Dear design office,

We sell machine tools to small gear and repair shops, and we need a mechanical vertical gear hobbing machine. Our customers cut spur and helical gears in steel, in short batches. Their own fitters must be able to look after it. We expect to take 120 a year and want to buy at about 38,000 euros each.

The largest wheel is 300 mm across; blank and fixture together weigh up to 250 kg. We need 250 mm of vertical cutting stroke, helix angles to 40 degrees either way, and hob speeds from 45 to 230 rpm. A common job is a 22-tooth, module 2.5 pinion with a 30 mm face. It should take less than 7 minutes to cut and come out at ISO 1328 class 8.

Customers keep their tooling: hobs with 27 mm keyed bores, Morse 5 arbors pulled up by an M20 drawbar, and fixtures held by bolts for 14 mm T-slots.

The machine must run from a 380 V, 50 Hz, three-phase outlet fused at 16 A. It has to pass a 2.1 m high doorway, stand on 2.6 by 1.5 m with its doors shut, and weigh no more than 4.5 tonnes, because of the hoists. Expect cutting oil, chips and two shifts a day. If the power fails, nothing heavy may drop. Nobody should be able to open the gearing while it runs.

The builder is a machine-tool works with its own machining and fitting. It won't pay for dies or moulds that serve a single part, and it has few fitters, so heavy alignment work should be kept to a minimum.

Please tell us plainly where you fall short.

Regards,
Purchasing

# The design

**What the cut asks for**

Hob and blank have to turn as if in mesh, so everything starts from the cut. The 16 A outlet sets the power. I take a 4 kW main motor; with a 1.1 kW rapid motor and two pumps of 0.75 and 0.125 kW that makes 6 kW in all. At 128 rpm, 4 kW is about 300 N m. Less a fifth for the gearing, 240 N m reaches the hob. At the tips of an 80 mm hob, 40 mm out, that is 240 / 0.04 = 6 kN. Arbor, ways and table must stand that force.

**Which half moves**

Either the column comes to the table or the table to the column. The column carries the hob's drive, the change gears and the feed, roughly 1.5 tonnes by estimate, and a belt ties it to the motor in the bed. Table, saddle and tailstock come to about 0.85 tonne. I fix the column and slide the table. For that movement only one drive has to change length: the index shaft, splined 23 x 28, which slides in the table's worm. The tailstock rides on the same saddle, so its centre is aligned to the table once and stays there.

The saddle moves 300 mm, which puts the table's axis 30 to 330 mm from the hob's. A 300 mm wheel at full depth needs about 184 mm. One turn of the dial is 3 mm: 32/64 gears and a 6 mm screw pitch.

**Speeds without a variable drive**

A variable-speed drive would give any speed, but it costs money and brings electronics that these fitters don't want. Steps are enough. The belt runs 100 to 140 mm, then come 21/42 gears, three sliding pairs and three pick-off ratios, and 18/72 at the spindle. That gives nine speeds: 1440 x 100/140 x 21/42 x 26/44 x 22/44 x 18/72 = 38 rpm at the bottom and 257 at the top. The 33/33 pick-off pair is fitted; a loose 22/44 pair, to be packed with each machine, goes on the same splines.

**Keeping the table in step**

From the main shaft the drive goes through 42/56 gears, a differential, change gears and a 1:72 worm. The change gears are then simply 24/z for a single-start hob. For 22 teeth, 50/55 x 72/60 is exactly 24/22.

Helical gears could be cut without a differential, by putting the helix into the index ratio. Every new feed would then need new index gears. With the differential, the lead gears take their motion from the feed side, so index and lead are set separately. For spur gears the lead train is swung clear and its worm holds the cage.

The index wheel is module 5 with 72 teeth, 360 mm on the pitch circle. That is larger than the largest blank, so a spacing error at the wheel shrinks at the work. It is bronze CuSn12 on a case-hardened 20MnCr5 worm. A shim under the worm's bracket sets the backlash. The table turns in a tapered bronze bush with a shim of its own, and the wheel runs on a ring way of 274/332 mm. The permitted 250 kg presses on that ring with less than 0.1 MPa.

**Feed, and what holds the carriage up**

The carriage hangs on a Tr36x6 screw. Its lead angle is atan(6 / (π x 33)) = 3.3 degrees, under the friction angle of about 6 for an oiled screw, so it locks itself; the rapid motor also has a brake. A 40 mm oil cylinder at 25 bar pushes up with 3.1 kN, against some 2.4 kN of carriage and head, and takes the weight off the nut. The basic feed is 1.28 mm a table turn, and change gears take it from 0.4 to 4. A 3 mm aluminium shear pin protects the train. I put it outside the feed box under a screwed cap, where a fitter reaches it without opening the box.

**Head and spindle**

The head swivels 45 degrees each way on a 1:216 worm, so one turn moves it 100 minutes, and four T-bolts clamp it. The spindle has the Morse 5 socket and runs in a 115 mm quill that shifts 55 mm, to spread wear along the hob. An arbor held only at the spindle would carry 6 kN at 72.5 mm from the nose with nothing beyond the hob, so a bolted outboard bearing supports the far end.

**Making it at 120 a year**

No single-purpose dies or moulds are allowed. The large frames are GJL-300 iron cast by the full-mould method, each from a foam pattern that is cut rather than tooled. That lets me core the bed into four rooms, for motor, oil sump, pumps and coolant, behind 25 mm walls, instead of adding tanks. The feed door, fork, head cover and worm bracket are cast the same way. Ways and shaft seats are machined on the portal mill. The bed's own ways are separate C45 strips, hardened and ground, so a worn one can be replaced.

Covers, guards and cabinet are laser-cut and folded sheet, 1.9 and 3 mm; the louvres use a turret punch. Spur gears and shafts are 42CrMo4, turned and hobbed, with induction-hardened teeth. The two most heavily loaded worm wheels, index and feed, need throated teeth. A hob for each would be a tool for one part, so their teeth are cut on five axes. The other wheels are hobbed straight.

Motors, pumps, cylinders, clutch, bearings, seals, switchgear, hob and screws are bought.

**Putting it together**

The bed is levelled and gets its ways, main motor and pumps. The saddle is built up with table and worm, shimmed and scraped in. The column is filled with its shafts, carriage and feed screw on a stand, then aligned to the table, bolted and dowelled. The gearbox is pushed over bearings already on their shafts, so its seats are a sliding fit. Feed box, rapid motor, head, tailstock and wiring follow, then covers, tests and a trial gear. To spare the fitters I keep scraping to the ways, gibs and main seats, and use shims for the rest.

**Check against the brief**

The changes called for below are not yet in the model that follows. It can't be released without the gearing's locks, the guard round the cut, the overload clutch, the 22/44 speed gears and a full set of change gears.

- 300 mm wheel: partly met. With the 80 mm hob at full depth, the quill meets the blank after about 35 mm of its 55 mm shift. The hob can still be centred, which takes 27.5 mm, but the last part of the shift is only for smaller gears.
- 250 kg on the table: met. With about 1 kN of table and wheel, 6 kN of cut and 2.2 kN from the tailstock, the ring way carries some 12 kN, or 0.4 MPa; oiled bronze on cast iron takes several.
- 250 mm stroke: the carriage travels 300 mm; how much of it is left above each fixture and under the tailstock arm is to be tested.
- Helix of 40 degrees: the swivel gives 45 each way. Clearance over each fixture at full lean is to be tested.
- 45 to 230 rpm: missed as listed. The 33/33 pair alone gives only 76, 96 and 129 rpm, so the 22/44 pair must come with the machine, but it is not in the parts list yet. It has 66 teeth together, as 33/33 has, and so fits the same centres; it adds 38, 48 and 64 rpm, and 152, 193 and 257 when the two gears change places.
- Pinion in 7 minutes: missed at 96 rpm, where the table makes 4.4 turns a minute. The hob starts 24 mm below the face and stops 6 above it. For these 60 mm of travel, 40/40 feed gears with 1.28 mm a turn would take 10.7 minutes, so 55/40 are fitted: they give 1.76 mm and take 7.8. The job must run at 129 rpm, which takes 5.8; whether hob and finish stand that 32 m/min is to be tested.
- ISO 1328 class 8: to be tested on the trial gear.
- Customers' tooling: the interfaces are met, with bore 27, Morse 5 with M20, and T-slots 14. Whether each customer's own arbor reaches the outboard bearing and takes its 42 mm spacer is to be tested.
- 16 A outlet: met when running, with 11.7 A continuous and 14.5 A while the rapid motor helps; the main motor's starting surge is to be tested.
- Doorway: met, 1,832 mm high.
- Floor: met so far, without the guard round the cut. About 2,295 mm with the saddle right out and 1,310 mm over lever and rapid motor.
- 4.5 tonnes: about 4.0 by estimate; to be weighed.
- Power failure: met by design. The screw locks itself, and a check valve holds the tailstock arm.
- Gearing closed while running: missed. Guard and feed door can be opened; their switches cut the drives, but nothing locks them shut while the gears run down. The rear lid over the lead gears has screws and no switch. Guard, feed door and rear lid each need a switch that locks them until the gears stand still; that adds a standstill relay for each of the two motors that turn them. The places of locks and relays, and their wiring, have to be worked out.
- 38,000 euros: not costed. Stepped speeds, standard motors, foam patterns and laser-cut covers serve it.
- 120 a year: not shown; the machining and fitting hours for each machine have to be worked out.
- Upkeep by the customers' fitters: not shown. Shear pin, gibs and way strips can be reset or replaced; the tools and time this takes are to be tried with a fitter before release.
- No dies or moulds for one part: met. Cast in sand, four small pieces (feed door, fork, head cover and worm bracket) would need a pattern each, so theirs are cut from foam too. Louvre slots of two lengths could need a forming tool each, so both plates have 98 mm slots and one tool serves both; at the pumps' plate three of them span 326 mm of a 344 mm opening.
- Little heavy alignment: hours not costed. Column and tailstock are each set to the table, and six castings and two gibs are scraped.
- Two shifts a day in oil and chips: to be tested.

Weak spots remain. The cutting zone is open, with only trays and a splash guard. It needs a sheet guard round hob and work, locked like the gearing; its room within the floor space has to be worked out. The slow speeds could pass more than 240 N m, so the operator must not take heavier cuts there. An overload clutch on the main shaft, ahead of the branch to the table, must cap the torque; its setting and its place on the shaft have to be worked out. The ways are oiled by hand every day, and each new tooth count means changing gears. The parts list holds only the change gears fitted for the 22-tooth job; a full set for other teeth, feeds and helices is missing, and its tooth numbers have to be worked out.

design.py (build123d, millimetres) builds the pieces and their assembly, and ends with product, the parts list, where each made piece names the folder of its shop programs. Its other words: bodies: what moves as one, the first standing still; joins: how the copies of a body hold; joints: a tree, each at 0 in the pose drawn; stops: copies that meet at the end of a range; couples: gears, screws, belts and cables; followers: pushed along until they touch; cables: drawn only; order: each copy with the way it comes from, and how far; show: about six seconds of the product at work; slings: cloth or cord fast to two bodies; carries: the load of its use; yearly: how many are made in a year; spec: the ratings, loads, sizes and flows of such a product; drives: what moves each axis; tools: tool points with their payload; harnesses: wires and cables with their ends, holds and runs, cut to length; fills: oil, gas, sand, potting or vacuum in a vessel, not drawn; tolerances: datums, sizes and fits that matter, by piece. Part 1 of 12:

FILE: design.py
"""Mechanical vertical gear hobbing machine: fixed column, sliding table saddle, change gears and differential."""

import math
from contextlib import contextmanager
from functools import cache
from typing import NamedTuple

from build123d import *


X, Y, Z = Vector(1, 0, 0), Vector(0, 1, 0), Vector(0, 0, 1)
SIDES = (-1, 1)

# Castings and covers are drawn about the machine's datum: the bed's left end, on its centre plane, at the floor.
# Shafts, gears and other round pieces stand on their own z axis, with their keyway on x.

SHEET, BEND_R, PLATE, THICK_PLATE = 1.9, 2, 3.04, 7.94
BURR, EDGE_BREAK = 0.3, 0.5      # off the cut edges of sheet that a hand meets, brushed before coating; off machined edges that it meets
BACKLASH, BEVEL_BACKLASH, WORM_BACKLASH, INDEX_BACKLASH, SWIVEL_BACKLASH = 0.08, 0.2, 0.3, 0.05, 0.16      # taken off each tooth
PRESS, TIGHT, K6, SLIP, RUN = 0.03, 0.06, 0.012, 0.02, 0.05      # on a shaft's diameter; TIGHT where a turned piece has no key, K6 under a rolling bearing
M7, G7, F8 = 0.015, 0.02, 0.08      # off a bearing's seat that has no cap or nut; on one that slides over its bearing; on a motor's register
END_FLOAT = 0.3      # of a shaft whose two bearings lie between the shoulders of two castings
BUSH_CLOSES = {"Clutch bush": 0.07, "Outboard bush": 0.04}      # pressing a bush in closes its bore by so much, so it is bored that much large
LEAD_IN, KEYWAY_R, KEY_EDGE, HUB_ROOT = 0.6, 0.6, 0.4, 1      # a fit's chamfer; a keyway's corners, and the key's chamfer that clears them; the fillet under a hardened hub
WAY_PLAY, SPLINE_PLAY = 0.04, (0.04, 0.2, 0.06)      # off the shaft's minor, major and width
TICK, LONG_TICK, COVER_R = 4, 7, 4
G_HALF, G_HALF_PITCH, G_QUARTER, G_QUARTER_PITCH = 20.96, 1.814, 13.16, 1.337      # G1/2 and G1/4
OIL_GROOVE, NIPPLE_D, O_RING_CORD = (6, 1.5), 10, 3      # width, depth; M10x1

# ---------------------------------------------------------------- bed
BED_L, BED_Y, BED_H, RIM_H, STEP_X, FOOT_H = 2055, 420, 546, 522, 1022, 22
BED_WALL, TROUGH_Z = 25, 470
BED_FLOOR = FOOT_H + BED_WALL
RIB, DECK_RIBS_X, DECK_RIBS_Y, DECK_RIB_H, TROUGH_RIBS_X, TROUGH_RIB_H = 18, (340, 660), (-250, 0), 60, (1250, 1470), 45
BED_ROOMS = [(25, 490), (510, 1010), (1035, 1685), (1710, BED_L - BED_WALL)]      # motor, gear sump, oil unit, coolant
FEET = [(0, 95), (270, 385), (1010, 1165), (1715, 1845), (1945, BED_L)]
POCKETS_X, POCKET_W, POCKET_Z, POCKET_DEPTH = (290, 1060, 1780), 110, (58, 130), 70
LEVELLING = [(x + 8, side * (BED_Y - POCKET_DEPTH / 2)) for x in POCKETS_X for side in SIDES]
LOUVRES = {"Motor louvre": (638, 305, 456, 98, 131), "Pump louvre": (1454, 323, 404, 98, 114)}      # x, z, width, louvre length, pitch
LOUVRE_H, LOUVRE_ROWS, LOUVRE_PITCH, LOUVRE_W, LOUVRE_RISE, LOUVRE_BURR = 280, 7, 29, 16, 8, 0.2      # the last is brushed off the hoods' lips
END_COVER_Y, END_COVER_Z = 290, (305, 535)
HATCHES = {"Motor hatch": ((40, 505), (145, 495)), "Pump hatch": ((1170, 1680), (110, 440)), "Tank hatch": ((1720, 2020), (275, 455))}
PLUGS, END_PLUG = [(533, 72), (1887, 283)], Vector(0, 0, 60)
WAY_X, WAY_Y, WAY_Z, WAY_RIB_Y = (1090, 2030), (195, 295), (576, 598), 270
WAY_MID_Y, WAY_COVER_END = sum(WAY_Y) / 2, 2020
TRAY_LIP, TRAY_SLOTS = 16, [(-450, -345), *((x, x + 120) for x in range(-250, 331, 145))]
WAY_DOWELS = [Vector(x, -15, 0) for x in (-340, 340)]      # about a way's middle
OIL_DRAIN, CORE_HOLE, CORE_HOLE_D = Vector(820, 130, BED_H), Vector(0, 130, 350), 150      # the sill lies 125 above the oil
AIR_DUCT = (470, 860), (BED_WALL - BED_Y, -315), (195, 440)      # leads the louvre's air past the sump to the motor
COOLANT_DRAINS, DRAIN_D, SCREEN_HALVES = [Vector(1900, y, TROUGH_Z) for y in (-335, 0, 335)], 90, (75, 54)
SCREEN_PLACES = [Location(p, (0, 0, 0 if p.Y else 90)) for p in COOLANT_DRAINS]
TANK_GLASS, TANK_PLUG = Vector(1900, BED_Y, 245), Vector(1900, BED_Y, 60)
SUMP_GLASS, SUMP_FILLER, BULKHEAD_D = Vector(815, BED_Y, 150), Vector(815, BED_Y, 240), 27

# ---------------------------------------------------------------- column
COLUMN_FACE, COLUMN_WALL, KNEE_Z, SEAM_Z, TOP_Z = 1035, 24, 1190, 1679, 1832
COLUMN_BASE, COLUMN_SEAM, COLUMN_TOP = (370, 350, 40), (463, 275, 4), (492, 252, 4)      # left edge of the front face, inside the chamfer; half depth; corner chamfer
COLUMN_LEFT, COLUMN_Y = COLUMN_BASE[0] - COLUMN_BASE[2], COLUMN_BASE[1]
COLUMN_FOOT_X, COLUMN_FOOT_Y, COLUMN_FOOT_Z = (400, 990), 400, 590
RECESS_X, RECESS_Y, RECESS_Z = 920, 165, (935, SEAM_Z - COLUMN_WALL)
SLIDE_X, SLIDE_Y, SLIDE_NECK_Y, SLIDE_FOOT_Z = (1060, 1085), 235, 205, 800      # the carriage's flat ways
CROSS_WALL_X, FEED_WALL_Y, WORM_WALL_Y, GEAR_ROOM_Z = (790, 812), (-175, -150), (-70, -45), 890
BAY_X = SLIDE_X[1] - 21      # the end of the feed worm's bay
SLING_X, SLING_Z, SLING_D = (622, 946), 1587, 60
HOOD_NOSE_X, HOOD_NOSE_Z, HOOD_WALL, HOOD_FLOOR, THRUST_BOSS_D = 1235, 1708, 9, 14, 84
ACCESS_Z, ACCESS_Y = (1262, 1514), 130
SIGHT_Y, SIGHT_Z = -265, 1025
COCK = Vector(787, -COLUMN_Y, 1042)
DIAPHRAGMS_Z, CORE_WINDOWS, RISER = (GEAR_ROOM_Z, 1290), ((540, 60), (730, 60)), Vector(862, 250, 0)
SPLASH_X, SPLASH_Y, SPLASH_Z = (1004, 1430), COLUMN_Y + 15, (640, 1010)
WEB_X, WEB_WINDOWS = (RECESS_X - 20, RECESS_X - 2), ((250, 1200), (232, 1450))      # webs from the ways to the side walls
COLUMN_DOWELS = [Vector(480, -376, BED_H), Vector(830, 376, BED_H)]
SEAL_NUT_D, SEAL_NUT_PITCH, SEAL_NUT_L, SEAL_NUT_NOSE, SEAL_NUT_SLOT, THREAD_RUN_OUT = 64, 1.5, 12, 3.5, (6.35, 3), 2.5
SEAL_BORE, COLLAR_D, BORING_HOLE_D, FRONT_BOSS = 52, 36, 75, (92, 40)      # the last is the diameter and length of the feed shafts' bosses
# Hand holes to the gear room, under sunk covers that are bedded on flange sealant: to the differential and the oil distributor, to the feed worm and the bevels, to the take-off worm
HAND_COVERS = {"Hand cover": ((-144, 144), (-92, 92)), "Small hand cover": ((-115, 115), (-66, 66))}
HAND_HOLES = [("Hand cover", Vector(642, COLUMN_Y, 792), Y, X), ("Hand cover", Vector(SLIDE_X[1] - 3, 0, 692), X, Y), ("Small hand cover", Vector(458, -COLUMN_Y, 755), -Y, Z)]      # middle, outward, lengthwise
HAND_COVER_SUNK, HAND_HOLE_RIM, HAND_COVER_R = 9.5, 20, 8

# ---------------------------------------------------------------- guards and boxes
GUARD_X, GUARD_Z, TRAY_DEPTH = 314, 943, 14
FEED_BOX_X, FEED_BOX_Y, FEED_BOX_Z, FEED_BOX_WALL = (372, 1070), -460, (605, 947), 12
STRIP_END_X, STRIP_Z = 1005, 572
BOX_SEAM_X, BOX_SEAM_Z, BOX_SEAM_R, BOX_SEAM_GROOVE = (428, 832), 631, 30, (2, 0.6)      # the line under the feed door, which turns up toward the dial; its width and depth
FEED_BOX_LUG_Z = (731, 775)
DOOR_X, DOOR_Z, DOOR_GAP, KNUCKLE_R = (445, 762), (672, 888), 1.5, 6
DOOR_PIVOT = Vector(DOOR_X[0] + DOOR_GAP + KNUCKLE_R, FEED_BOX_Y + KNUCKLE_R, DOOR_Z[0])
DOOR_W, DOOR_H, DOOR_R, KNOB_BOSS_D = DOOR_X[1] - DOOR_GAP - DOOR_PIVOT.X, DOOR_Z[1] - DOOR_Z[0] - 0.5, 8, 26
DOOR_SWING = math.floor(2 * math.degrees(math.atan((KNUCKLE_R + DOOR_GAP) / KNUCKLE_R)))
DOOR_KNOB, DOOR_T, DOOR_PINS_Z = Vector(738, FEED_BOX_Y, 772), 8, (610, FEED_BOX_Z[1] - 80)
DOOR_SWITCH, DOOR_SWITCH_L, DOOR_SWITCH_LUG = Vector(720, FEED_BOX_Y + DOOR_T + 1, 874), 45, (FEED_BOX_Y + FEED_BOX_WALL, FEED_BOX_Y + 30)      # looks at the door's back
KNOB_STOPS = [DOOR_KNOB + Vector(u, 3.5, u) for u in (-11, 11)]
LEVER, LEVER_SWING, LEVER_PIN_R = Vector(915, FEED_BOX_Y, 840), 45, 30
LEVER_SOCKET, FEED_TICKS = Vector(44, 0, 22), (30, 25.5, 26)      # the ticks' number, radius and height
FEED_DIAL_D, FEED_DIAL_Y, FEED_BOX_PORT_D = 54, FEED_BOX_Y + 8, 64      # the box and its ring pass over the dial
EJECTOR_L, EJECTOR_PIN, EJECTOR_STROKE = 35, 4, 8      # the crank goes so far into the dial, against a sprung pin that throws it out when it is let go
SHAFT_CAP_PITCH, SHAFT_CAP_ROOM, SHAFT_CAP_H, SHAFT_CAP_HOLES = 1.5, (36, 12), 18, [(x, 0) for x in (-33, 33)]      # screwed in with a pin spanner, over the shear pin
LEVER_HUB_L, LEVER_SLOT, CAM_D, CAM_BORE, CAM_THROW, CAM_T = 34, (6.1, 8), 48, 15, 8, 20      # the slot's width and depth
REAR_CASE_X, REAR_CASE_Y, REAR_CASE_Z, REAR_LID_X, REAR_LID_Z = (480, 970), 500, (548, 900), (500, 735), (575, 880)
PANEL_X, PANEL_Z, PANEL_Y = (618, 990), (1168, 1432), -425
PANEL_RELIEF = 0.5      # the housing seats on four bosses, and its rim stands clear of the column
PANEL_ROWS = [(1367, 65, ["Selector", "Red lamp", "Green lamp", "Green lamp", "Selector"]),      # height, pitch, devices
              (1291, 52, ["Selector", "Green button", "White button", "Black button", "Black button", "Selector"]),
              (1219, 52, ["White button", "Red button", "White button", "Green button", "Red button", "Stop button"])]
PANEL_DEVICES = [(kind, 674 + k * pitch, z) for z, pitch, kinds in PANEL_ROWS for k, kind in enumerate(kinds)]
CABINET_X, CABINET_Y, CABINET_Z = (410, 900), (356, 560), (1030, 1690)
GUARD_PIVOT, CABINET_PIVOT = Vector(GUARD_X, BED_Y + 8, 0), Vector(CABINET_X[0] - 8, CABINET_Y[1] - 8, 0)
LAMP_PLATE_X, LAMP_PLATE_Z, LAMP_PLATE_Y = (1098, 1179), (1733, 1795), -272
LAMP_SHOULDER, LAMP_WRIST, LAMP_HEAD = Vector(1166, -380, 1762), Vector(1222, -392, 1408), Vector(1256, -410, 1358)
LAMP_AIM = Vector(0.25, 0.94, -0.22).normalized()

# ---------------------------------------------------------------- carriage and hob head
HOB_X, HOB_Z, HOB_D, HOB_L, HOB_MODULE, ARBOR_D = 1350, 1128, 80, 80, 2.5, 27
VERTICAL_RANGE, SWIVEL_RANGE, SHIFT = (-130, 170), (-45, 45), 55
HOB_Y = SHIFT / 2      # with the quill drawn back; at half the shift the hob's middle is on the table's centre line
SWIVEL_STOP_R, SWIVEL_SLOT = 100, (10.1, 12)      # the slot's width and depth
SWIVEL_X, SWIVEL_R, SWIVEL_BOLT_R, SWIVEL_BOLT_ANGLE, SPIGOT_D = 1160, 165, 140, 25, 100
CARRIAGE_Y, CARRIAGE_Z, CHEEK_Z, GIB = 265, (950, 1320), 1376, 10
BELLOWS_X, BELLOWS_Y, PLEATS, PLEAT_DEPTH, PLEAT_X, PLEAT_Z, CUFF = (1088, 1201), 230, 11, 21, 1222, 1396, 24      # 520 of cloth in the pleats, for 416 at the stroke's foot
APRON_X, APRON_Y, APRON_L = (SLIDE_X[1] - SHEET, 1110), RECESS_Y - 1, 200      # hangs from the carriage and shuts the recess below it
CARRIAGE_GAUGE, OIL_WINDOW = Vector(1112, -CARRIAGE_Y, 1326), (16, 9)      # half its width and height
BELLOWS_Z = (CARRIAGE_Z[1] + SHEET, HOOD_NOSE_Z - SHEET)
HEAD_X, HEAD_Y, HEAD_HALF, HEAD_REAR_X = (1186, 1286.5), (-160, 305), 97, 1203
OUTBOARD_X, OUTBOARD_Y, OUTBOARD_BOLT_Z, OUTBOARD_NOTCH, OUTBOARD_NOSE, SPACER_D = 1305, (-160, -100), 67, 22, 38, 42
QUILL_D, QUILL_Y, QUILL_BORE_END, NOSE_Y = 115, (115, 268), 212, 100
MT5_D, MT5_TAPER, MT5_L = 44.399, 0.0526, 129.5      # Morse 5 to DIN 228
HEAD_GEAR_Y, HEAD_COVER_Y = (270, 300), 353
# The head has two baths, so that neither runs dry when it is swivelled: the bevels', sealed, on the swivel's axis, and the spindle gear's behind the cover, which breathes as the quill shifts
DRAWBAR_PLUG_D, DRAWBAR_PLUG_PITCH, DRAWBAR_PLUG_L = 36, 1.5, 16
QUILL_SEAL, PINION_SEAL = (QUILL_D, 125, 7), (35, 62, 7)      # bore, outside, width
SLEEVE_SEAL_Z, SLEEVE_SEAL_GROOVE = 9, (SPIGOT_D - 4.8, 4)      # from the swivel's face; the groove's root and width
SEAL_LEAD_L, SEAL_LEAD_ANGLE, SEAL_LEAD_R = 4, 18, 3      # the head's lead-in for that O-ring, to ISO 3601-2, and the radius that blends it into the bore
SEAL_LEAD_D = SPIGOT_D + 2 * SEAL_LEAD_L * math.tan(math.radians(SEAL_LEAD_ANGLE))
QUILL_SEATS, NOSE_D, SOCKET_END_D, ARBOR_Y = (125, 143, QUILL_Y[1] - 18), 80, 38, (-165, 85)
SOCKET, SOCKET_L = [(MT5_D / 2, NOSE_Y), (SOCKET_END_D / 2, NOSE_Y + (MT5_D - SOCKET_END_D) / MT5_TAPER)], MT5_L + 6
SHANK = [((MT5_D - MT5_TAPER * depth) / 2, NOSE_Y + depth) for depth in (-6.5, MT5_L)]
SCALE_R, SCALE_SWEEP = (SWIVEL_R + 1, SWIVEL_R + 23), 104
VERNIER_R, VERNIER_TIP, VERNIER_HALF, VERNIER_FOOT, VERNIER_MARKS = SCALE_R[0] + 0.4, SWIVEL_X + SHEET + 0.5, 20, 135, 12      # twelve marks on eleven degrees read to five minutes
SWIVEL_WHEEL_X, SWIVEL_FLANGE_D, SWIVEL_WORM_D, SWIVEL_WORM_L = (1165, 1181), 320, 21, 40
SWIVEL_WORM_SHANK = 16.5      # the thread runs out onto it in a 45 degree cone at each end
WORM_BLOCKS_Y, WORM_BLOCK_W, WORM_BLOCK_T, WORM_JOURNAL_D, SWIVEL_SQUARE = (-150, 30), 20, 12, 12, (9, (-166, -152))
TENON, OILER = (30, 40), (8, 9)      # the outboard bearing's key, by its shaft size and length; its oiler's diameter and length
SPINDLE_KEY, HOB_KEY = (55, sum(HEAD_GEAR_Y) / 2 - 1, 28), (ARBOR_D, HOB_Y, 63)      # diameter, middle, length
SHIFT_SCREW_Z, SHIFT_PITCH, SHIFT_NUT_Y, SHIFT_NUT_D = HOB_Z + 82, 1.75, 188, 24
SHIFT_SQUARE, SHIFT_THREAD, SHIFT_SLOT_W = (10, (NOSE_Y - 22, NOSE_Y - 8)), (121, 199), SHIFT_NUT_D + 0.1

# ---------------------------------------------------------------- saddle, table and tailstock
TABLE_X, TABLE_Z, TABLE_D, TABLE_BORE = 1420, 830, 330, 80
TABLE_RECESS, TABLE_SLOT_R, TABLE_SLOT_ANGLES = (150, 24), (142, 60), range(30, 360, 60)
RADIAL_RANGE = (30 - (TABLE_X - HOB_X), 330 - (TABLE_X - HOB_X))      # hob axis to table axis 30 to 330
SADDLE_X, SADDLE_Y, SADDLE_Z, SOLE_X, SOLE_Y = (1175, 1880), 340, (622, 775), (1156, 1830), 322
SADDLE_NOTCH_X, SADDLE_NOTCH_Y = (1220, 1227), -310      # the step in its front left corner
KEEPERS_X, KEEPER_L, KEEPER_H = (1300, 1700), 160, 18
WORM_COVER_X, WORM_COVER_Z, WORM_COVER_T, WINDOW_X, WINDOW_Z, WINDOW_T = (1235, 1575), (626, 775), 12, (1345, 1468), (654, 738), 4
SIGHT_X, SIGHT_HEIGHTS, SIGHT_R = (WINDOW_X[0] + 18, WINDOW_X[1] - 18), (WINDOW_Z[0] + 18, WINDOW_Z[1] - 18), 5      # the opening behind the pane
WORM_LUGS_X, WORM_LUG_D, WORM_LUG_ROOT, WORM_X = ((1294, 1320), (1520, 1546)), 104, 6, (1284, 1556)
WORM_WEB, WORM_POCKET_R = 11, 16      # a web above the worm and one below it box the lugs together, and take its thrust
WELL_D, JOURNAL_TOP_Z, JOURNAL_D, JOURNAL_FOOT_Z, WHEEL_SEAT_D = 384, 665, 130, 612, 220
RING_WAY_D, RING_WAY_GROOVES, THRUST_D, THRUST_T = (274, 332), range(0, 360, 60), (160, 200), 7      # the index wheel runs on the ring way, and a needle bearing under the saddle holds it down
TABLE_FOOT, TABLE_NECK_D, SKIRT_D, SKIRT_GAP, V_RING_H = JOURNAL_FOOT_Z - THRUST_T - TABLE_Z, 300, 320, 2, 8      # the table's rim overhangs a V-ring
V_RING_ROOM = [SADDLE_Z[1] + z - TABLE_Z for z in (SKIRT_GAP, V_RING_H)], (TABLE_NECK_D, SKIRT_D)      # heights and diameters
JOURNAL_TAPER, JOURNAL_PLAY = 0.1, 0.02      # on the diameter; each 0.1 on the shim under the bush's flange takes 0.01 of play out
BUSH_SEAT_D, BUSH_FLANGE, BUSH_SHIM_T = 150, (196, 12), 0.76
BUSH_FLOOR_Z = JOURNAL_TOP_Z - BUSH_FLANGE[1] - BUSH_SHIM_T
journal_d = lambda z: JOURNAL_D + JOURNAL_TAPER * (z - JOURNAL_FOOT_Z)
JOURNAL_CONE = [(journal_d(z) / 2, z - TABLE_Z) for z in (JOURNAL_FOOT_Z, JOURNAL_TOP_Z + 1)]
BUSH_CONE = [((journal_d(z) + JOURNAL_PLAY) / 2, z - JOURNAL_TOP_Z) for z in (JOURNAL_FOOT_Z + 1, JOURNAL_TOP_Z)]
JOURNAL_SEAL_Z = JOURNAL_FOOT_Z + 8
JOURNAL_SEAL_GROOVE = (journal_d(JOURNAL_SEAL_Z) + 5, 4)      # root and width
WHEEL_SPIGOT_D = WHEEL_SEAT_D - 0.01      # ground in one holding with the journal
RING_COVER_D, RING_COVER_T = 424, 6.35
SADDLE_NIPPLES, SADDLE_GROOVE_X = [Vector(1200, side * 262, SADDLE_Z[1]) for side in SIDES], (1180, 1810)
WORM_FILLER = Vector(1540, -300, SADDLE_Z[1])
WORM_DRAIN, WORM_SHIM_T = Vector(SADDLE_X[0], -285, 657), 0.76      # each 0.05 off the shim takes 0.036 of backlash out of the table
SPLINE_HOLE_D, SPLINE_HOLE_END = 38, 1626      # blind, so that the worm's oil stays in
SPLINE_CAP_HALVES, SPLINE_CAP_L = (60, 50), 16      # half its height and width
SHAFT_BELLOWS, SHAFT_BELLOWS_EARS = (44, 88, 11), [(x, -20) for x in (-50, 50)]      # bore, outside, pleats; shuts the index shaft in, from the column to the saddle
SPLINE_BUSH_D, SPLINE_BUSH_COLLAR = 36, (48, 4)      # fills the splines' gaps, so that a lip seal can run on it
PAN_X, PAN_FLOOR_Z, PAN_HOLE_D, PAN_SIDE = (1672, 1766), 474, 52, ((45, 0), (95, 46))      # an oil pan that shuts the radial gear in
FIXTURE_H, FLANGE_TOP, POST_ANGLES, STUD_R, HEEL_R = 145, 41, (90, 210, 330), 82, 102      # heights above the table
WORK_Z, WORK_TEETH, WORK_BORE, WORK_ARBOR_TOP, CENTRE_HOLE_D = (322, 352), 22, 22, 382, 9.25
DIAL_X, DIAL_Z, RADIAL_D, RADIAL_PITCH = 1652, 683, 32, 6
RADIAL_TICKS = 60, 32, 29      # number, radius, height; 0.05 mm each. The hub is short enough for the graver's collet
NUT_WALL_X, RADIAL_GEAR_X = (1720, 1755), (1698, 1718)
RADIAL_NUT_END, ANCHOR_X = NUT_WALL_X[1] + 10, (SLIDE_X[1] + 3, 1136)
RADIAL_KEY = (50, 11, 20)      # diameter, middle, length
COLLAR_X, WORM_SEATS = RADIAL_NUT_END + RADIAL_RANGE[1], (WORM_LUGS_X[0][1] - 18, WORM_LUGS_X[1][0])
STRAP_Z, REST_PIN_R = FIXTURE_H + 15, 42
RADIAL_L = COLLAR_X - ANCHOR_X[1]
RADIAL_PINS_X, STOP_COLLAR_D = (ANCHOR_X[1] - 10, COLLAR_X + 11), 50      # pin the screw to its anchor, and the collar to the screw
ANCHOR_PIN, ANCHOR_PIN_DEPTH = Vector(RADIAL_PINS_X[0], 0, WAY_Z[1] - 4), 54
DOGS_X = (1545, 1810)
PLINTH_X, PLINTH_Z, TAIL_KNEE_Z, TAIL_SEAM_Z, TAIL_TOP_Z, TAIL_WALL, TAIL_CORNER_R = 1590, 851, 988, 1441, 1620, 22, 8
TAIL_BASE, TAIL_SEAM, TAIL_TOP = (1652, 1880, 280), (1674, 1880, 238), (1688, 1862, 222)      # left, right, half depth
TAIL_WAY_X, TAIL_WAY_Y, TAIL_WAY_Z, TAIL_FACE, TAIL_NECK_Y = (1638, 1656), (85, 150), (1050, 1630), 1678, 125
TAIL_POCKETS_X, TAIL_POCKET_Z = (1710, 1836), (857, 921)
TAIL_VALVE, TAIL_SLING = Vector(1780, -266, 1232), (1780, 1384)
TAIL_DOWELS = [Vector(1636, y, SADDLE_Z[1]) for y in (-230, 230)]
ARM_X, ARM_Y, ARM_Z, ARM_NOSE_Z, ARM_NOSE_R, CENTRE_TIP_Z = 1608, 175, (1230, 1476), (1395, 1460), 50, 1348
ARM_RANGE = (-144, 156)      # from where the centre seats in the work arbor
GAUGE_POST, GAUGE_FOOT_T, GAUGE_BAR, GAUGE_ARM_T, GAUGE_TOP = Vector(1566, 262, SADDLE_Z[1]), 12.7, 31.75, 19.05, 366
GAUGE_HOLE = Vector(-36, 0, GAUGE_TOP)

# Both cylinders are one size: bore 40, rod 22, stroke 300; their flange lies 245 above the closed end
CYLINDER_D, CYLINDER_FOOT, CYLINDER_HEAD, ROD_PROUD = 56, 245, 165, 13
CYLINDER_PORT, CHECK_VALVE_L = Vector(-CYLINDER_D / 2, 0, 10 - CYLINDER_FOOT), 45
BALANCE, TAIL_CYLINDER = Vector(1005, 112, RECESS_Z[0]), Vector(1755, 0, 1067)
BALANCE_LUG_Z = BALANCE.Z + CYLINDER_HEAD + ROD_PROUD - VERTICAL_RANGE[0]
ARM_LUG_Z = TAIL_CYLINDER.Z + CYLINDER_HEAD + ROD_PROUD - ARM_RANGE[0]

PUMP_PLATE_X, PUMP_PLATE_Y, PUMP_PLATE_Z = (1200, 1650), (-220, 290), (134, 134 + THICK_PLATE)
OIL_PUMP, COOLANT_PUMP = Vector(1390, 180, PUMP_PLATE_Z[1] + 80), Vector(1570, -130, PUMP_PLATE_Z[1] + 63)      # the motors' shoulders
VALVE_BLOCK = Vector(1290, 10, PUMP_PLATE_Z[1])
GAUGE_PORT, PRESSURE_SWITCH, UNION_L = Vector(-16, -35, 48), Vector(33, -16, 150), 30
DISTRIBUTOR, DISTRIBUTOR_H, OUTLETS = Vector(700, 230, GEAR_ROOM_Z), 20, [(x, y) for y in (-9, 9) for x in range(-45, 46, 15)]
GEARBOX_OIL_PORT, GEARBOX_OVERFLOW, OVERFLOW_D = Vector(COLUMN_LEFT, 180, 868), Vector(COLUMN_LEFT, 70, 678), 30
FEED_OIL_PORT, FEED_DRAIN = Vector(835, -COLUMN_Y, 921), Vector(700, -COLUMN_Y, COLUMN_FOOT_Z + 9)
OIL_SUCTION, COOLANT_SUCTION = Vector(BED_ROOMS[1][1], 60, 100), Vector(BED_ROOMS[3][0], -280, 90)
BED_HOSES, TAIL_HOSES = [Vector(1140, BED_Y, z) for z in (296, 332)], [Vector(x, TAIL_BASE[2], 965) for x in (1757, 1793)]
HOOD_PORT = Vector(HOOD_NOSE_X, -55, 1760)
ELBOW_D, ELBOW_BORE, ELBOW_TAIL, ELBOW_STAND, ELBOW_ARM = 14, 10, 30, 15, 30      # turns the coolant hose along the hood's nose; its tail lies inside the hood
ELBOW = HOOD_PORT + X * ELBOW_STAND
NOZZLE_LOOP = Vector(0, -280, -230)      # from the elbow to the hose's farthest reach: slack for the carriage's stroke and the swivel

CABINET_PLATE, CABINET_PLATE_HALVES, CABINET_SPACER = Vector(sum(CABINET_X) / 2, CABINET_Y[0] + SHEET + 15, sum(CABINET_Z) / 2), (222, 318), 15
ISOLATOR, LATCH = Vector(CABINET_X[1], 470, 1230), Vector(CABINET_X[1] - 45, CABINET_Y[1] + 22, sum(CABINET_Z) / 2)
ISOLATOR_HALF, ISOLATOR_POLES = 32, 40      # half its height; its terminals' distance from the wall
PLATE_FACE, ROW_X, POLE_PITCH, TERMINAL_PITCH = CABINET_PLATE.Y + PLATE, 825, 15, 5.2      # rails and ducts run to the left from ROW_X; the ducts have a slot at each pole
POWER, CONTROL = 24, 42      # terminals and wires of 380 V and of 24 V lie in two tiers, so far off the plate
RAILS_Z, RAIL_L, STRIP_RAIL_Z, RAIL_END = (1580, 1410), 285, 1255, 5      # the devices begin RAIL_END from ROW_X
DUCT_W, DUCT_H, DUCT_WALL, DUCT_SLOT, FIRST_SLOT = 25, 60, 1.5, 8, 12.5
TOP_LANE, UPPER_LANE, LOWER_LANE, POWER_LANE, CONTROL_LANE = 1665, 1497, 1320, 838, 447      # the ducts' middles: three heights, and x of the two upright ones
DUCTS = [*(((POWER_LANE, left), (z, z)) for left, z in ((507, TOP_LANE), (CONTROL_LANE, UPPER_LANE), (CONTROL_LANE, LOWER_LANE))),      # x and z of each length's middle line
         *(((x, x), (LOWER_LANE, top)) for x, top in ((POWER_LANE, TOP_LANE), (CONTROL_LANE, UPPER_LANE)))]
SLOTS_X = [ROW_X - FIRST_SLOT - k * POLE_PITCH for k in range(24)]
TRANSFORMER, TRANSFORMER_BLOCK = (490, 1580), (10, 92)      # x, z; half the height of its terminal block, and its terminals' distance from the plate
TRANSFORMER_TERMINALS = [(22.5, -1, POWER, "0 380"), (22.5, 1, CONTROL, "24V P"), (-7.5, -1, CONTROL, "N 0V"), (-22.5, -1, CONTROL, "link PE")]      # x from its middle, side, tier; link is a second terminal of 0V
CLAMP_MOUTH, RING_T = (3.6, 7), 0.6      # a terminal's entry, across and deep; a ring lug's tongue

# Sheathed cables, all oil-resistant: kind, diameter, section of the cores
GLAND_BORE, MOTOR_CABLE_D, LEAD_D = 12, 8, 5.7
FEEDER, MOTOR_CABLE, PANEL_CABLE = ("4x2.5 rubber cable 600 V", GLAND_BORE, 2.5), ("4x1.5 PUR cable 600 V", MOTOR_CABLE_D, 1.5), ("25x0.5 PUR control cable", GLAND_BORE, 0.5)
TWIN_LEAD, SENSOR_LEAD = ("2x1 PUR cable", LEAD_D, 1), ("4x0.5 PUR sensor cable", LEAD_D, 0.5)
# What leaves the terminal strip, from right to left: the cable, and the nets of its cores
FIELD = {"Supply": (FEEDER, "PE"), "Main motor": (MOTOR_CABLE, "U1 V1 W1 PE"), "Oil pump": (MOTOR_CABLE, "U3 V3 W3 PE"), "Coolant pump": (MOTOR_CABLE, "U4 V4 W4 PE"), "Rapid motor": (MOTOR_CABLE, "U2 V2 W2 PE"),
         "Pressure switch": (SENSOR_LEAD, "OIL NO_OIL PRESSURE"), "Brake": (TWIN_LEAD, "BRAKE DC-"),
         "Top limit": (SENSOR_LEAD, "UP UP_OK FEED FEED_MID"), "Foot limit": (SENSOR_LEAD, "DOWN DOWN_OK FEED_OK FEED_MID"),
         "Lamp": (SENSOR_LEAD, "LAMP 0V"), "Saddle switch": (SENSOR_LEAD, "24V WITHDRAWN"), "Clutch": (SENSOR_LEAD, "CLUTCH DC-"), "Lever switch": (SENSOR_LEAD, "POWER_FEED RAPID FEED"),
         "Door switch": (SENSOR_LEAD, "DOOR S11"), "Guard switch": (SENSOR_LEAD, "GUARD1 GUARD2 DOOR"),
         "Panel": (PANEL_CABLE, "OIL NO_OIL PRESSURE UP DOWN LAMP 0V WITHDRAWN POWER_FEED RAPID GUARD1 GUARD2 HOB HOB_HOLD RESET BRAKE_OFF OIL_HOLD COOLANT RUN S12 S22 LAMP_24V SPARE1 SPARE2 PE"),
         "Column earth": (None, "PE"), "Cabinet earth": (None, "PE")}
STRIP = [f"{cable}.{net}" for cable, (_, nets) in FIELD.items() for net in nets.split()]

RAIL_DEVICES = {      # width on the rail, height, depth; terminals from the right: power above and below, control above and below
    "Motor breaker": ((45, 90, 78), "1 3 5", "2 4 6", "", "13 14"), "Control breaker": ((18, 81, 68), "", "", "1", "2"), "Contactor": ((45, 78, 88), "1 3 5", "2 4 6", "13 21 A1", "14 22 A2"),
    "Relay": ((16, 78, 68), "", "", "11 21 A1", "14 24 A2"), "Safety relay": ((22.5, 99, 110), "", "", "A1 13 S11 S12", "A2 14 S22 S34"), "Terminal strip": ((len(STRIP) * TERMINAL_PITCH, 48, 45),)}
RAIL_ROWS = [{**dict.fromkeys(("Q1", "Q2", "Q3", "Q4", "F1"), "Motor breaker"), **dict.fromkeys(("F2", "F3", "F4"), "Control breaker")},
             {**{f"KM{k}": "Contactor" for k in range(1, 6)}, "KA1": "Relay", "KA2": "Relay", "KS": "Safety relay"}]

GLANDS = {GLAND_BORE: "Gland", MOTOR_CABLE_D: "Gland 8", LEAD_D: "Gland 6"}      # by the diameter that the seal has closed on
GLAND_D, GLAND_THREAD, GLAND_H = 20, 9, 22      # EN 62444, M20x1.5
HATCHWAY_X, HATCHWAY_Z, HATCHWAY_RIM = (560, 705), (1070, 1140), 18      # through the cabinet's back into the column, for the hand that draws the cables in; the gland plate shuts it
GLAND_PLATE_Y = CABINET_Y[0] + SHEET, CABINET_Y[0] + 2 * SHEET
FLOOR_GLANDS = {cable: Vector(x, y, CABINET_Z[0]) for cable, x, y in (("Supply", 860, 500), ("Main motor", 805, 400), ("Oil pump", 784, 436), ("Coolant pump", 763, 468), ("Rapid motor", 742, 525),
                                                                       ("Pressure switch", 724, 490), ("Brake", 708, 525), ("Top limit", 712, 440), ("Foot limit", 680, 455))}
PLATE_GLANDS = {cable: Vector(688 - 17.5 * k, GLAND_PLATE_Y[1], 1089 if k % 2 else 1121) for k, cable in enumerate(("Lamp", "Saddle switch", "Clutch", "Lever switch", "Door switch", "Guard switch", "Panel"))}
BED_GLANDS = {cable: Vector(1052 + 34 * k, BED_Y, 400) for k, cable in enumerate(("Oil pump", "Coolant pump", "Pressure switch"))}
DECK_GLAND = Vector(385, 372, BED_H)      # over the main motor
SOCKET_D, SOCKET_PROUD, SOCKETS_Z = 16, 12, 920      # M12 panel sockets to IEC 61076-2-101, on M16x1.5
SOCKETS = {**{cable: (Vector(x, -COLUMN_Y, SOCKETS_Z), -Y) for cable, x in (("Saddle switch", 888), ("Clutch", 857), ("Lever switch", 762), ("Door switch", 655))},
           "Guard switch": (Vector(COLUMN_LEFT + COLUMN_BASE[2] / 2, COLUMN_BASE[2] / 2 - COLUMN_Y, SOCKETS_Z), -(X + Y).normalized())}
PANEL_PORT, PANEL_PORT_D, LAMP_PORT_D = Vector(sum(PANEL_X) / 2, -COLUMN_Y, 1250), 18, 18
TRAY_PORT, TRAY_PORT_DEPTH = Vector(1018, -425, 570), 18
DEVICE_L, DEVICE_HEAD, DEVICE_TERMINALS = 42, (14, 6), 35      # a panel device behind its bezel; the length and half thickness of its terminal head; the terminals' depth
LOOM_Y, TONGUE_END_Y, TONGUE_WAIST_Y, TONGUE_Z = PANEL_Y - PLATE + DEVICE_TERMINALS, -355, -367, PANEL_PORT.Z - PANEL_CABLE[1] / 2
JUNCTION_ROOM, JUNCTION_ENTRY, JUNCTION_TERMINAL = 15, (31.5, 8), (4, 8)      # the height under its lid; x and height of the cable entries; x and y of the four terminals
BOX_DEPTH, BOX_ENTRY_H, BOX_STUD_H, BOX_LID_T, STUD_PITCH = 35, 19, 17, 3, 16      # a motor's terminal box, from its floor
BOX_STUDS, BOX_EARTH, BRAKE_TERMINALS = 52, (24, 27), (44, -26)      # from its gland's face, and to one side
CLIP_T, CLIP_W = 1.5, 12
MOUNT_W, MOUNT_H, MOUNT_FOOT = 24, 9, 3      # a tie mount's bridge, across the cables and high; its foot's thickness
CLIP_BOSS_H = 10      # in the feed box
EARTH_STUD_L, EARTH_FLANGE = 16, 1.5
EARTH_STUDS = {"Cabinet": (Vector(CABINET_X[0] + SHEET, 440, 1140), X), "Hinge": (Vector(CABINET_X[0] + SHEET, 480, 1370), X), "Door": (Vector(470, CABINET_Y[1] + 22 - SHEET, 1200), -Y),
               "Panel": (Vector(PANEL_PORT.X, TONGUE_WAIST_Y - 13, TONGUE_Z - SHEET), -Z), "Column": (Vector(600, GLAND_PLATE_Y[1], HATCHWAY_Z[0] - HATCHWAY_RIM / 2), Y)}

# ---------------------------------------------------------------- gear train, all of it
# Hob: 1440 rpm x 100/140 x 21/42 x (26/44, 30/40 or 35/35) x (22/44, 33/33 or 44/22) x 18/72 = 38 to 257 rpm in nine steps.
# Table: 72/18 x 42/56 x index gears x 1/72 of a hob turn, so that the index gears are 24 k / z; 50/55 x 72/60 are on, for 22 teeth, with the idler that a right-handed hob needs.
# Feed: 72 x 2/25 x feed gears x 50/70 x 42/54 x 2/30 x 6 = 1.28 mm x feed gears a table turn, 0.4 to 4 with 24/76 to 76/24.
#   The hob cuts downward. 55/40 are on, with an idler on the feed box's swing arm, so the carriage climbs; a pair of 100 teeth together, in direct mesh, feeds it down.
# Lead: a fixed pinion of 50 on the rapid shaft and three change gears, which give a helix to one part in 10,000; the idler goes in or out for its hand.


class Gear(NamedTuple):
    module: float
    teeth: int
    width: float
    bore: float
    hub: float = 0


INPUT_PINION, INPUT_GEAR = Gear(3, 21, 24, 35, 4), Gear(3, 42, 24, 30, 4)
SLIDING = [Gear(3, 26, 16, 50, 2), Gear(3, 35, 16, 50), Gear(3, 30, 16, 50, 2)]
FIXED = [Gear(3, 44, 16, 35, 38), Gear(3, 35, 16, 35, 38), Gear(3, 40, 16, 35, 49.5)]
POINT_DEPTH = 4.6      # the ends of teeth that slide into mesh are pointed like a roof, by a 90 degree vee so deep along each gap
POINTED = dict(zip([*SLIDING, *FIXED], [[0], [0, 1], [0], [1], [0, 1], [0]]))      # at a gear's lower (0) or upper (1) face
SPEED_GEAR, BRANCH_PINION, BRANCH_GEAR = Gear(3, 33, 20, 23), Gear(2, 42, 22, 38), Gear(2, 56, 22, 34)
CHANGE = {teeth: Gear(2, teeth, 20, 25) for teeth in (40, 50, 55, 60, 72)}
FEED_PINION, CLUTCH_GEAR, HAND_PINION, FEED_GEAR = Gear(2.5, 50, 20, 30), Gear(2.5, 70, 20, 45), Gear(2.5, 42, 18, 25), Gear(2.5, 54, 18, 30, 4)
HEAD_PINION, SPINDLE_GEAR = Gear(2.5, 18, 30 + SHIFT, 0), Gear(2.5, 72, 30, 55, 2)
RADIAL_PINION, RADIAL_GEAR = Gear(2.5, 32, 20, 30), Gear(2.5, 64, 20, 50)
TAKE_OFF_WHEEL, FEED_WHEEL, CAGE_WHEEL, INDEX_WHEEL = Gear(2.5, 25, 20, 25), Gear(2.5, 30, 20, 25), Gear(2.5, 48, 20, 36), Gear(5, 72, 40, WHEEL_SEAT_D)
SWIVEL_WHEEL = Gear(1.5, 216, SWIVEL_WHEEL_X[1] - SWIVEL_WHEEL_X[0], 306)      # a turn of its worm, which locks itself, swivels the head 100 minutes
SWIVEL_SEAT_D, SWIVEL_DOWEL_R = SWIVEL_WHEEL.bore + 0.08, 135      # the wheel is shrunk on, and dowelled at both sides, where the worm never runs
WORM_D, WORM_L, WORM_STARTS, INDEX_WORM_D, INDEX_WORM_L = 50, 50, 2, 60, 90
WORM_LEAD, WORM_PASSAGE_D = WORM_STARTS * math.pi * FEED_WHEEL.module, 56      # the feed worm goes in on its shaft, past the shoulder of the front bearing
THROAT_RIM = 0.4      # a throated wheel's rim stands so many modules above its throat
BEVEL_TEETH, BEVEL_RELIEF, BEVEL, SMALL_BEVEL = 20, 48, (4, 18, 60), (2.5, 11, 38)      # module, face, apex to back
SPLINE, INDEX_SPLINE = (26, 32, 6), (23, 28, 6)      # ISO 14
FEED_D, FEED_PITCH = 36, 6
MOTOR_PULLEY_D, INPUT_PULLEY_D, PULLEY_X, MOTOR_SHAFT_D = 100, 140, (80, 120), 28


def apart(a, b):
    return a.module * (a.teeth + b.teeth) / 2


def worm_apart(wheel, worm_d=WORM_D):
    return (wheel.module * wheel.teeth + worm_d) / 2


# A point on each shaft's axis
MAIN = Vector(0, 0, 830)
LAY = MAIN + Y * apart(SPEED_GEAR, SPEED_GEAR)
SELECTOR = LAY + Vector(0, 0.8, -0.6) * apart(SLIDING[1], FIXED[1])

INPUT = SELECTOR + Vector(0, 0.6, -0.8) * apart(INPUT_PINION, INPUT_GEAR)
FORK_REACH = 84
FORK_ROD = SELECTOR + Vector(0, 0.6, 0.8) * FORK_REACH
MOTOR = Vector(0, INPUT.Y, 290)
DIFFERENTIAL = MAIN - Z * apart(BRANCH_PINION, BRANCH_GEAR)
INDEX = Vector(0, -worm_apart(INDEX_WHEEL, INDEX_WORM_D), 700)
TAKE_OFF = Vector(587, 0, INDEX.Z + worm_apart(TAKE_OFF_WHEEL))
FEED_LAY = TAKE_OFF + X * apart(CHANGE[50], CHANGE[50])
RAPID = FEED_LAY + X * apart(FEED_PINION, CLUTCH_GEAR)
FEED_WORM = RAPID + X * apart(HAND_PINION, FEED_GEAR)
FEED_SCREW = Vector(FEED_WORM.X + worm_apart(FEED_WHEEL), -112, 0)
LEAD = Vector(640, 0, DIFFERENTIAL.Z - worm_apart(CAGE_WHEEL))
UPRIGHT = Vector(985, 0, 0)
SWIVEL = Vector(0, 0, HOB_Z)
PINION = Vector(HOB_X - apart(HEAD_PINION, SPINDLE_GEAR), 0, HOB_Z)
HOB = Vector(HOB_X, 0, HOB_Z)
TABLE = Vector(TABLE_X, 0, TABLE_Z)
DIAL = Vector(DIAL_X, 0, DIAL_Z)
RADIAL = Vector(0, 0, DIAL_Z - apart(RADIAL_PINION, RADIAL_GEAR))
SWIVEL_WORM = Vector(sum(SWIVEL_WHEEL_X) / 2, 0, HOB_Z - worm_apart(SWIVEL_WHEEL, SWIVEL_WORM_D))

# Planes along the shafts
GEARBOX_X, GEARBOX_Y, GEARBOX_Z, GEARBOX_WALL = (125, COLUMN_LEFT), (-285, 305), (600, 924), 16
GEARBOX_SEAT = GEARBOX_X[0] + 25
GEARBOX_DOWELS = [Vector(COLUMN_LEFT, y, z) for y, z in ((0, GEARBOX_Z[0] + 15), (-100, GEARBOX_Z[1] - 15))]
# The box is bedded on the column with flange sealant. Pumped oil falls on each pair of gears, stands to the overflow, where the input pinion dips, and runs back to the sump.
GEARBOX_PORTS = {piece: Vector(240, GEARBOX_Y[0], z) for piece, z in (("Sight glass", GEARBOX_OVERFLOW.Z - OVERFLOW_D / 2), ("Breather", 870))}
GEARBOX_DRAIN = Vector(GEARBOX_X[0], 110, GEARBOX_Z[0] + GEARBOX_WALL + 11)
DETENT, DETENT_L, DETENT_BOSS, KNOB_X = FORK_ROD + Vector(GEARBOX_X[0] - 11, 0, 9.5), 19, 22, 66
CLUSTER_X, CLUSTER_PITCH, CLUSTER_KEY_L, LAY_KEY_L, INPUT_GEAR_X = 218.5, 18, 50, 45, 302      # at 4 kW the keys' flanks bear 64 and 79 MPa
CLUSTER_HALF, CLUSTER_ENDS, FORK_GROOVE = CLUSTER_PITCH + SLIDING[0].width / 2, (-32, 46.5), (32, 42)      # about the middle gear
FORK_X = CLUSTER_X + sum(FORK_GROOVE) / 2
SPEED_X, INDEX_X, BRANCH_X, CAGE_X = 100, (76, 54), 750, 690
FEED_CHANGE_Y, CLUTCH_GEAR_Y, FEED_GEAR_Y, LEAD_Y = -421, -396, -372, (379, 401)
SHEAR_PIN_Y, SHEAR_PIN_D, SHEAR_PIN_RIDGES, SHEAR_HUB_D, SHEAR_SHAFT_D = FEED_BOX_Y - 6.5, 3, 0.09, 28, 16      # outside the box's wall; shears at 11 N m, which is 35 kN at the carriage
SHEAR_SLEEVE_Y, SHEAR_SLEEVE_KEY = (SHEAR_PIN_Y - 4.5, FEED_GEAR_Y + FEED_GEAR.width), (FEED_GEAR.bore, 11, 16)
COUPLING_D, COUPLING_L, COUPLING_GAP, SPIDER_T = 55, 33, 18, 14      # jaw coupling 24
RING_WAY_Z = INDEX.Z - INDEX_WHEEL.width / 2
BUSH_L, PLANET_BUSH, SIDE_BUSH, PLANET_BUSH_Z, CAGE_WINDOW_D = 15, (12, 14), (17, 19), 21, 36      # wrapped bushes to ISO 3547: bore, outside
SIDE_GEAR_END = CROSS_WALL_X[0] - CAGE_X - 0.2
SIDE_BUSHES_Z = (19, SIDE_GEAR_END - BUSH_L)
MAIN_SEAT_X = UPRIGHT.X - BEVEL[2]
SLEEVE_X = (UPRIGHT.X + BEVEL[2], PINION.X - BEVEL[2])
SCREW_FOOT_Z, SCREW_HEAD_Z = 790, SEAM_Z - 16
SWING_ARM_T, SWING_BOSS_D = 22, 80
CRANK_SQUARE, SLEEVE_KEY = (14, (0, 16)), (8, 36, 10, 28)      # across flats, span; width, length, floor, middle
SIDE_GEAR_KEY, RADIAL_BEVEL_KEY = (BRANCH_GEAR.bore, BRANCH_X - CAGE_X + 11, 20), (RADIAL_PINION.bore, sum(RADIAL_GEAR_X) / 2 - DIAL_X, 16)

# Rolling bearings: bore, outside, width
BEARINGS = {6009: (45, 75, 16), 6205: (25, 52, 15), 6206: (30, 62, 16), 6207: (35, 72, 17), 6302: (15, 42, 13), 7004: (20, 42, 12), 7012: (60, 95, 18), 7206: (30, 62, 16), 7208: (40, 80, 18)}
ANGULAR_CONTACT, BALL_PLAY = 7000, 0.05      # bearings numbered below the first are deep-groove ones
# Metric screws: pitch, clearance hole, head, socket
SCREWS = {4: (0.7, 4.5, 7, 3), 5: (0.8, 5.5, 8.5, 4), 6: (1, 6.6, 10, 5), 8: (1.25, 9, 13, 6), 10: (1.5, 11, 16, 8), 12: (1.75, 13.5, 18, 10), 16: (2, 17.5, 24, 14), 20: (2.5, 22, 30, 17)}
NUTS = {6: (10, 5.2), 8: (13, 6.8), 10: (16, 8.4), 12: (18, 10.8), 16: (24, 14.8), 20: (30, 18), 24: (36, 21.5)}      # across flats, height
WASHER, GEAR_WASHER, LOCK_WASHER = (17, 30, 3), (17, 45, 6), (6.4, 11, 0.7)      # bore, outside, thickness
SHOULDER, STEP_OVER = 7, 4      # a bearing's shoulder is so much smaller than its seat, and a stepped hole so much wider than its screw
DRILL_POINT = 0.6      # the height of a twist drill's point over its radius
# Circlips to DIN 471, by shaft diameter: groove diameter, groove width, thickness, outside
CIRCLIPS = {25: (23.9, 1.3, 1.2, 31), 30: (28.6, 1.6, 1.5, 37), 45: (42.5, 1.85, 1.75, 53), 50: (47, 2.15, 2, 59)}


# ---------------------------------------------------------------- features that many pieces share

CUT = Mode.SUBTRACT


def sin(angle):
    return math.sin(math.radians(angle))


def cos(angle):
    return math.cos(math.radians(angle))


def polar(r, angle):
    return r * cos(angle), r * sin(angle)


def frame(at, way, key=None):
    """A place whose z runs along way and whose x, where keyways lie, points along key."""
    way = Vector(way)
    return Plane(Vector(at), key or (Y if abs(way.X) > 0.9 else X - way * way.X), way).location


def block(x, y, z, mode=Mode.ADD, r=0, about=Axis.Z):
    """A box between three pairs of sizes; r rounds its edges along one axis."""
    (x0, x1), (y0, y1), (z0, z1) = sorted(x), sorted(y), sorted(z)
    box = Solid.make_box(x1 - x0, y1 - y0, z1 - z0, Plane((x0, y0, z0)))
    add(box.fillet(r, box.edges().filter_by(about)) if r else box, mode=mode)


def rounds(d, length, way, *places, mode=Mode.ADD):
    """Bosses or bores of one size, each running from its place along way."""
    add([Solid.make_cylinder(d / 2, length, Plane(Vector(p), z_dir=way)) for p in places], mode=mode)


def bores(d, length, way, *places):
    rounds(d, length, way, *places, mode=CUT)


def outline(points, plane=Plane.XY):
    """A flat face through corners (u, v) or (u, v, radius)."""
    face = Face(Wire.make_polygon([p[:2] for p in points]))
    for p in points:
        if len(p) == 3:
            face = face.fillet_2d(p[2], [face.vertices().sort_by_distance((*p[:2], 0))[0]])
    return face.transform_shape(plane.reverse_transform)


def prism(points, way, span, mode=Mode.ADD):
    """An outline extruded over span: in (y, z) along X, in (x, z) along Y, in (x, y) along Z."""
    plane = Plane.YZ if way == X else Plane.XZ if way == Y else Plane.XY
    extrude(outline(points, plane).translate(way * span[0]), span[1] - span[0], way, mode=mode)


def faceted(*sections):
    """A flat-sided solid through polygons of points."""
    facet = lambda points: Face(Wire.make_polygon(points))
    sides = [facet([low[k - 1], low[k], high[k], high[k - 1]]) for low, high in zip(sections, sections[1:]) for k in range(len(low))]
    return Solid(Shell([facet(sections[0]), facet(sections[-1]), *sides])).fix()


def oblong(x0, x1, y, z):
    return [(x0, -y, z), (x1, -y, z), (x1, y, z), (x0, y, z)]


def bent(line, way, span, t=SHEET):
    """Sheet folded along one axis; its one face follows line, and its thickness lies to the left of it."""
    points = [Vector(*p) for p in line]
    ways = [(b - a).normalized() for a, b in zip(points, points[1:])]
    near, far = [], []
    for p, before, after in zip(points, [ways[0], *ways], [*ways, ways[-1]]):
        turn, mitre = before.cross(after).Z, p + Z.cross(before + after) * t / (1 + before.dot(after))
        radii = [(BEND_R + t,), (BEND_R,)][::1 if turn > 0 else -1] if abs(turn) > 1e-6 else [(), ()]
        near.append((p.X, p.Y, *radii[0]))
        far.append((mitre.X, mitre.Y, *radii[1]))
    prism(near + far[::-1], way, span)


def break_edges(part, size, t=SHEET):
    """Breaks the cut edges on both sides of a sheet of thickness t; with size 0 it is the piece as it leaves the laser and the brake."""
    if not size:
        return
    normals = {}
    for face in part.faces():
        for edge in face.edges():
            normals.setdefault(edge, []).append(face.normal_at(edge @ 0.5))
    chamfer([edge for edge, (a, b) in normals.items() if abs(a.dot(b)) < 0.01 and abs(edge.length - t) > 0.01], size)


def inset(span, by):
    return span[0] + by, span[1] - by


def both(half):
    return -half, half


def around(middle, half):
    return middle - half, middle + half


def ticks(count, r, z):
    """Divisions engraved round a face at height z, inward from r; every fifth is long."""
    with BuildSketch(Plane.XY.offset(z)) as sketch:
        for long, marks in ((TICK, count), (LONG_TICK, count // 5)):
            with PolarLocations(r - long / 2, marks):
                SlotOverall(long, 1.2)
    extrude(sketch.sketch, 0.3, -Z, mode=CUT)


def arc_slot(r, width, depth, start, sweep, place):
    """A groove with round ends that runs on a radius about the z of place, cut along that z."""
    with BuildSketch(Plane(place)) as sketch:
        SlotArc(Edge.make_three_point_arc(*(polar(r, start + f * sweep) for f in (0, 0.5, 1))), width)
    extrude(sketch.sketch, depth, Plane(place).z_dir, mode=CUT)


def oil_groove(start, end, into):
    """A groove with round ends in a sliding face."""
    with BuildSketch(Plane((start + end) / 2, end - start, into)) as sketch:
        SlotCenterToCenter((end - start).length, OIL_GROOVE[0])
    extrude(sketch.sketch, OIL_GROOVE[1], into, mode=CUT)


def oil_holes(length, way, *mouths):
    """Passages that are tapped for a nipple."""
    bores(NIPPLE_D, 9, way, *mouths)
    bores(NIPPLE_D - 1, length, way, *mouths)


def circlip_groove(d, face, side):
    """For a circlip on that side of a hub's face."""
    root, width, _, outside = CIRCLIPS[d]
    turned(steps(min(face, face + side * width), (max(face, face + side * width), outside), bore=root), mode=CUT)


def square_end(flats, span):
    """Flats for a crank on a shaft's end."""
    for side in SIDES:
        block((side * flats / 2, side * flats), both(flats), span, CUT)
        block(both(flats), (side * flats / 2, side * flats), span, CUT)


def turned(profile, at=Location(), mode=Mode.ADD):
    """A profile of (radius, z) corners revolved about z."""
    add(Solid.revolve(outline(profile, Plane.XZ), 360, Axis.Z).moved(at), mode=mode)


def steps(start, *rows, bore=0, edge=0.0):
    """The profile of a stepped shaft; each row is (where the step ends, its diameter). edge chamfers both ends."""
    side, z = [], start
    for end, d in rows:
        side += [(d / 2, z), (d / 2, end)]
        z = end
    if edge:
        (r0, _), (r1, _) = side[0], side[-1]
        side = [(r0 - edge, start), (r0, start + edge), *side[1:-1], (r1, z - edge), (r1 - edge, z)]
    return [(bore / 2, start), *side, (bore / 2, z)]


def hexagon(flats, z0, z1, mode=Mode.ADD):
    prism([polar(flats / 2 / cos(30), 60 * k) for k in range(6)], Z, (z0, z1), mode)


def eased_bore(d, z0, z1):
    """A bore with a chamfer at each mouth."""
    turned([(0, z0), (d / 2 + LEAD_IN, z0), (d / 2, z0 + LEAD_IN), (d / 2, z1 - LEAD_IN), (d / 2 + LEAD_IN, z1), (0, z1)], mode=CUT)


def break_mouths(d, size, way, *mouths):
    """Countersinks the mouths of holes; with size 0 they are as the drill leaves them."""
    for at in mouths if size else ():
        turned([(0, 0), (d / 2 + size, 0), (0, d / 2 + size)], frame(Vector(at), way), CUT)


def ring(bore, d, height):
    with BuildPart() as part:
        turned(steps(0, (height, d), bore=bore))
    return part.part
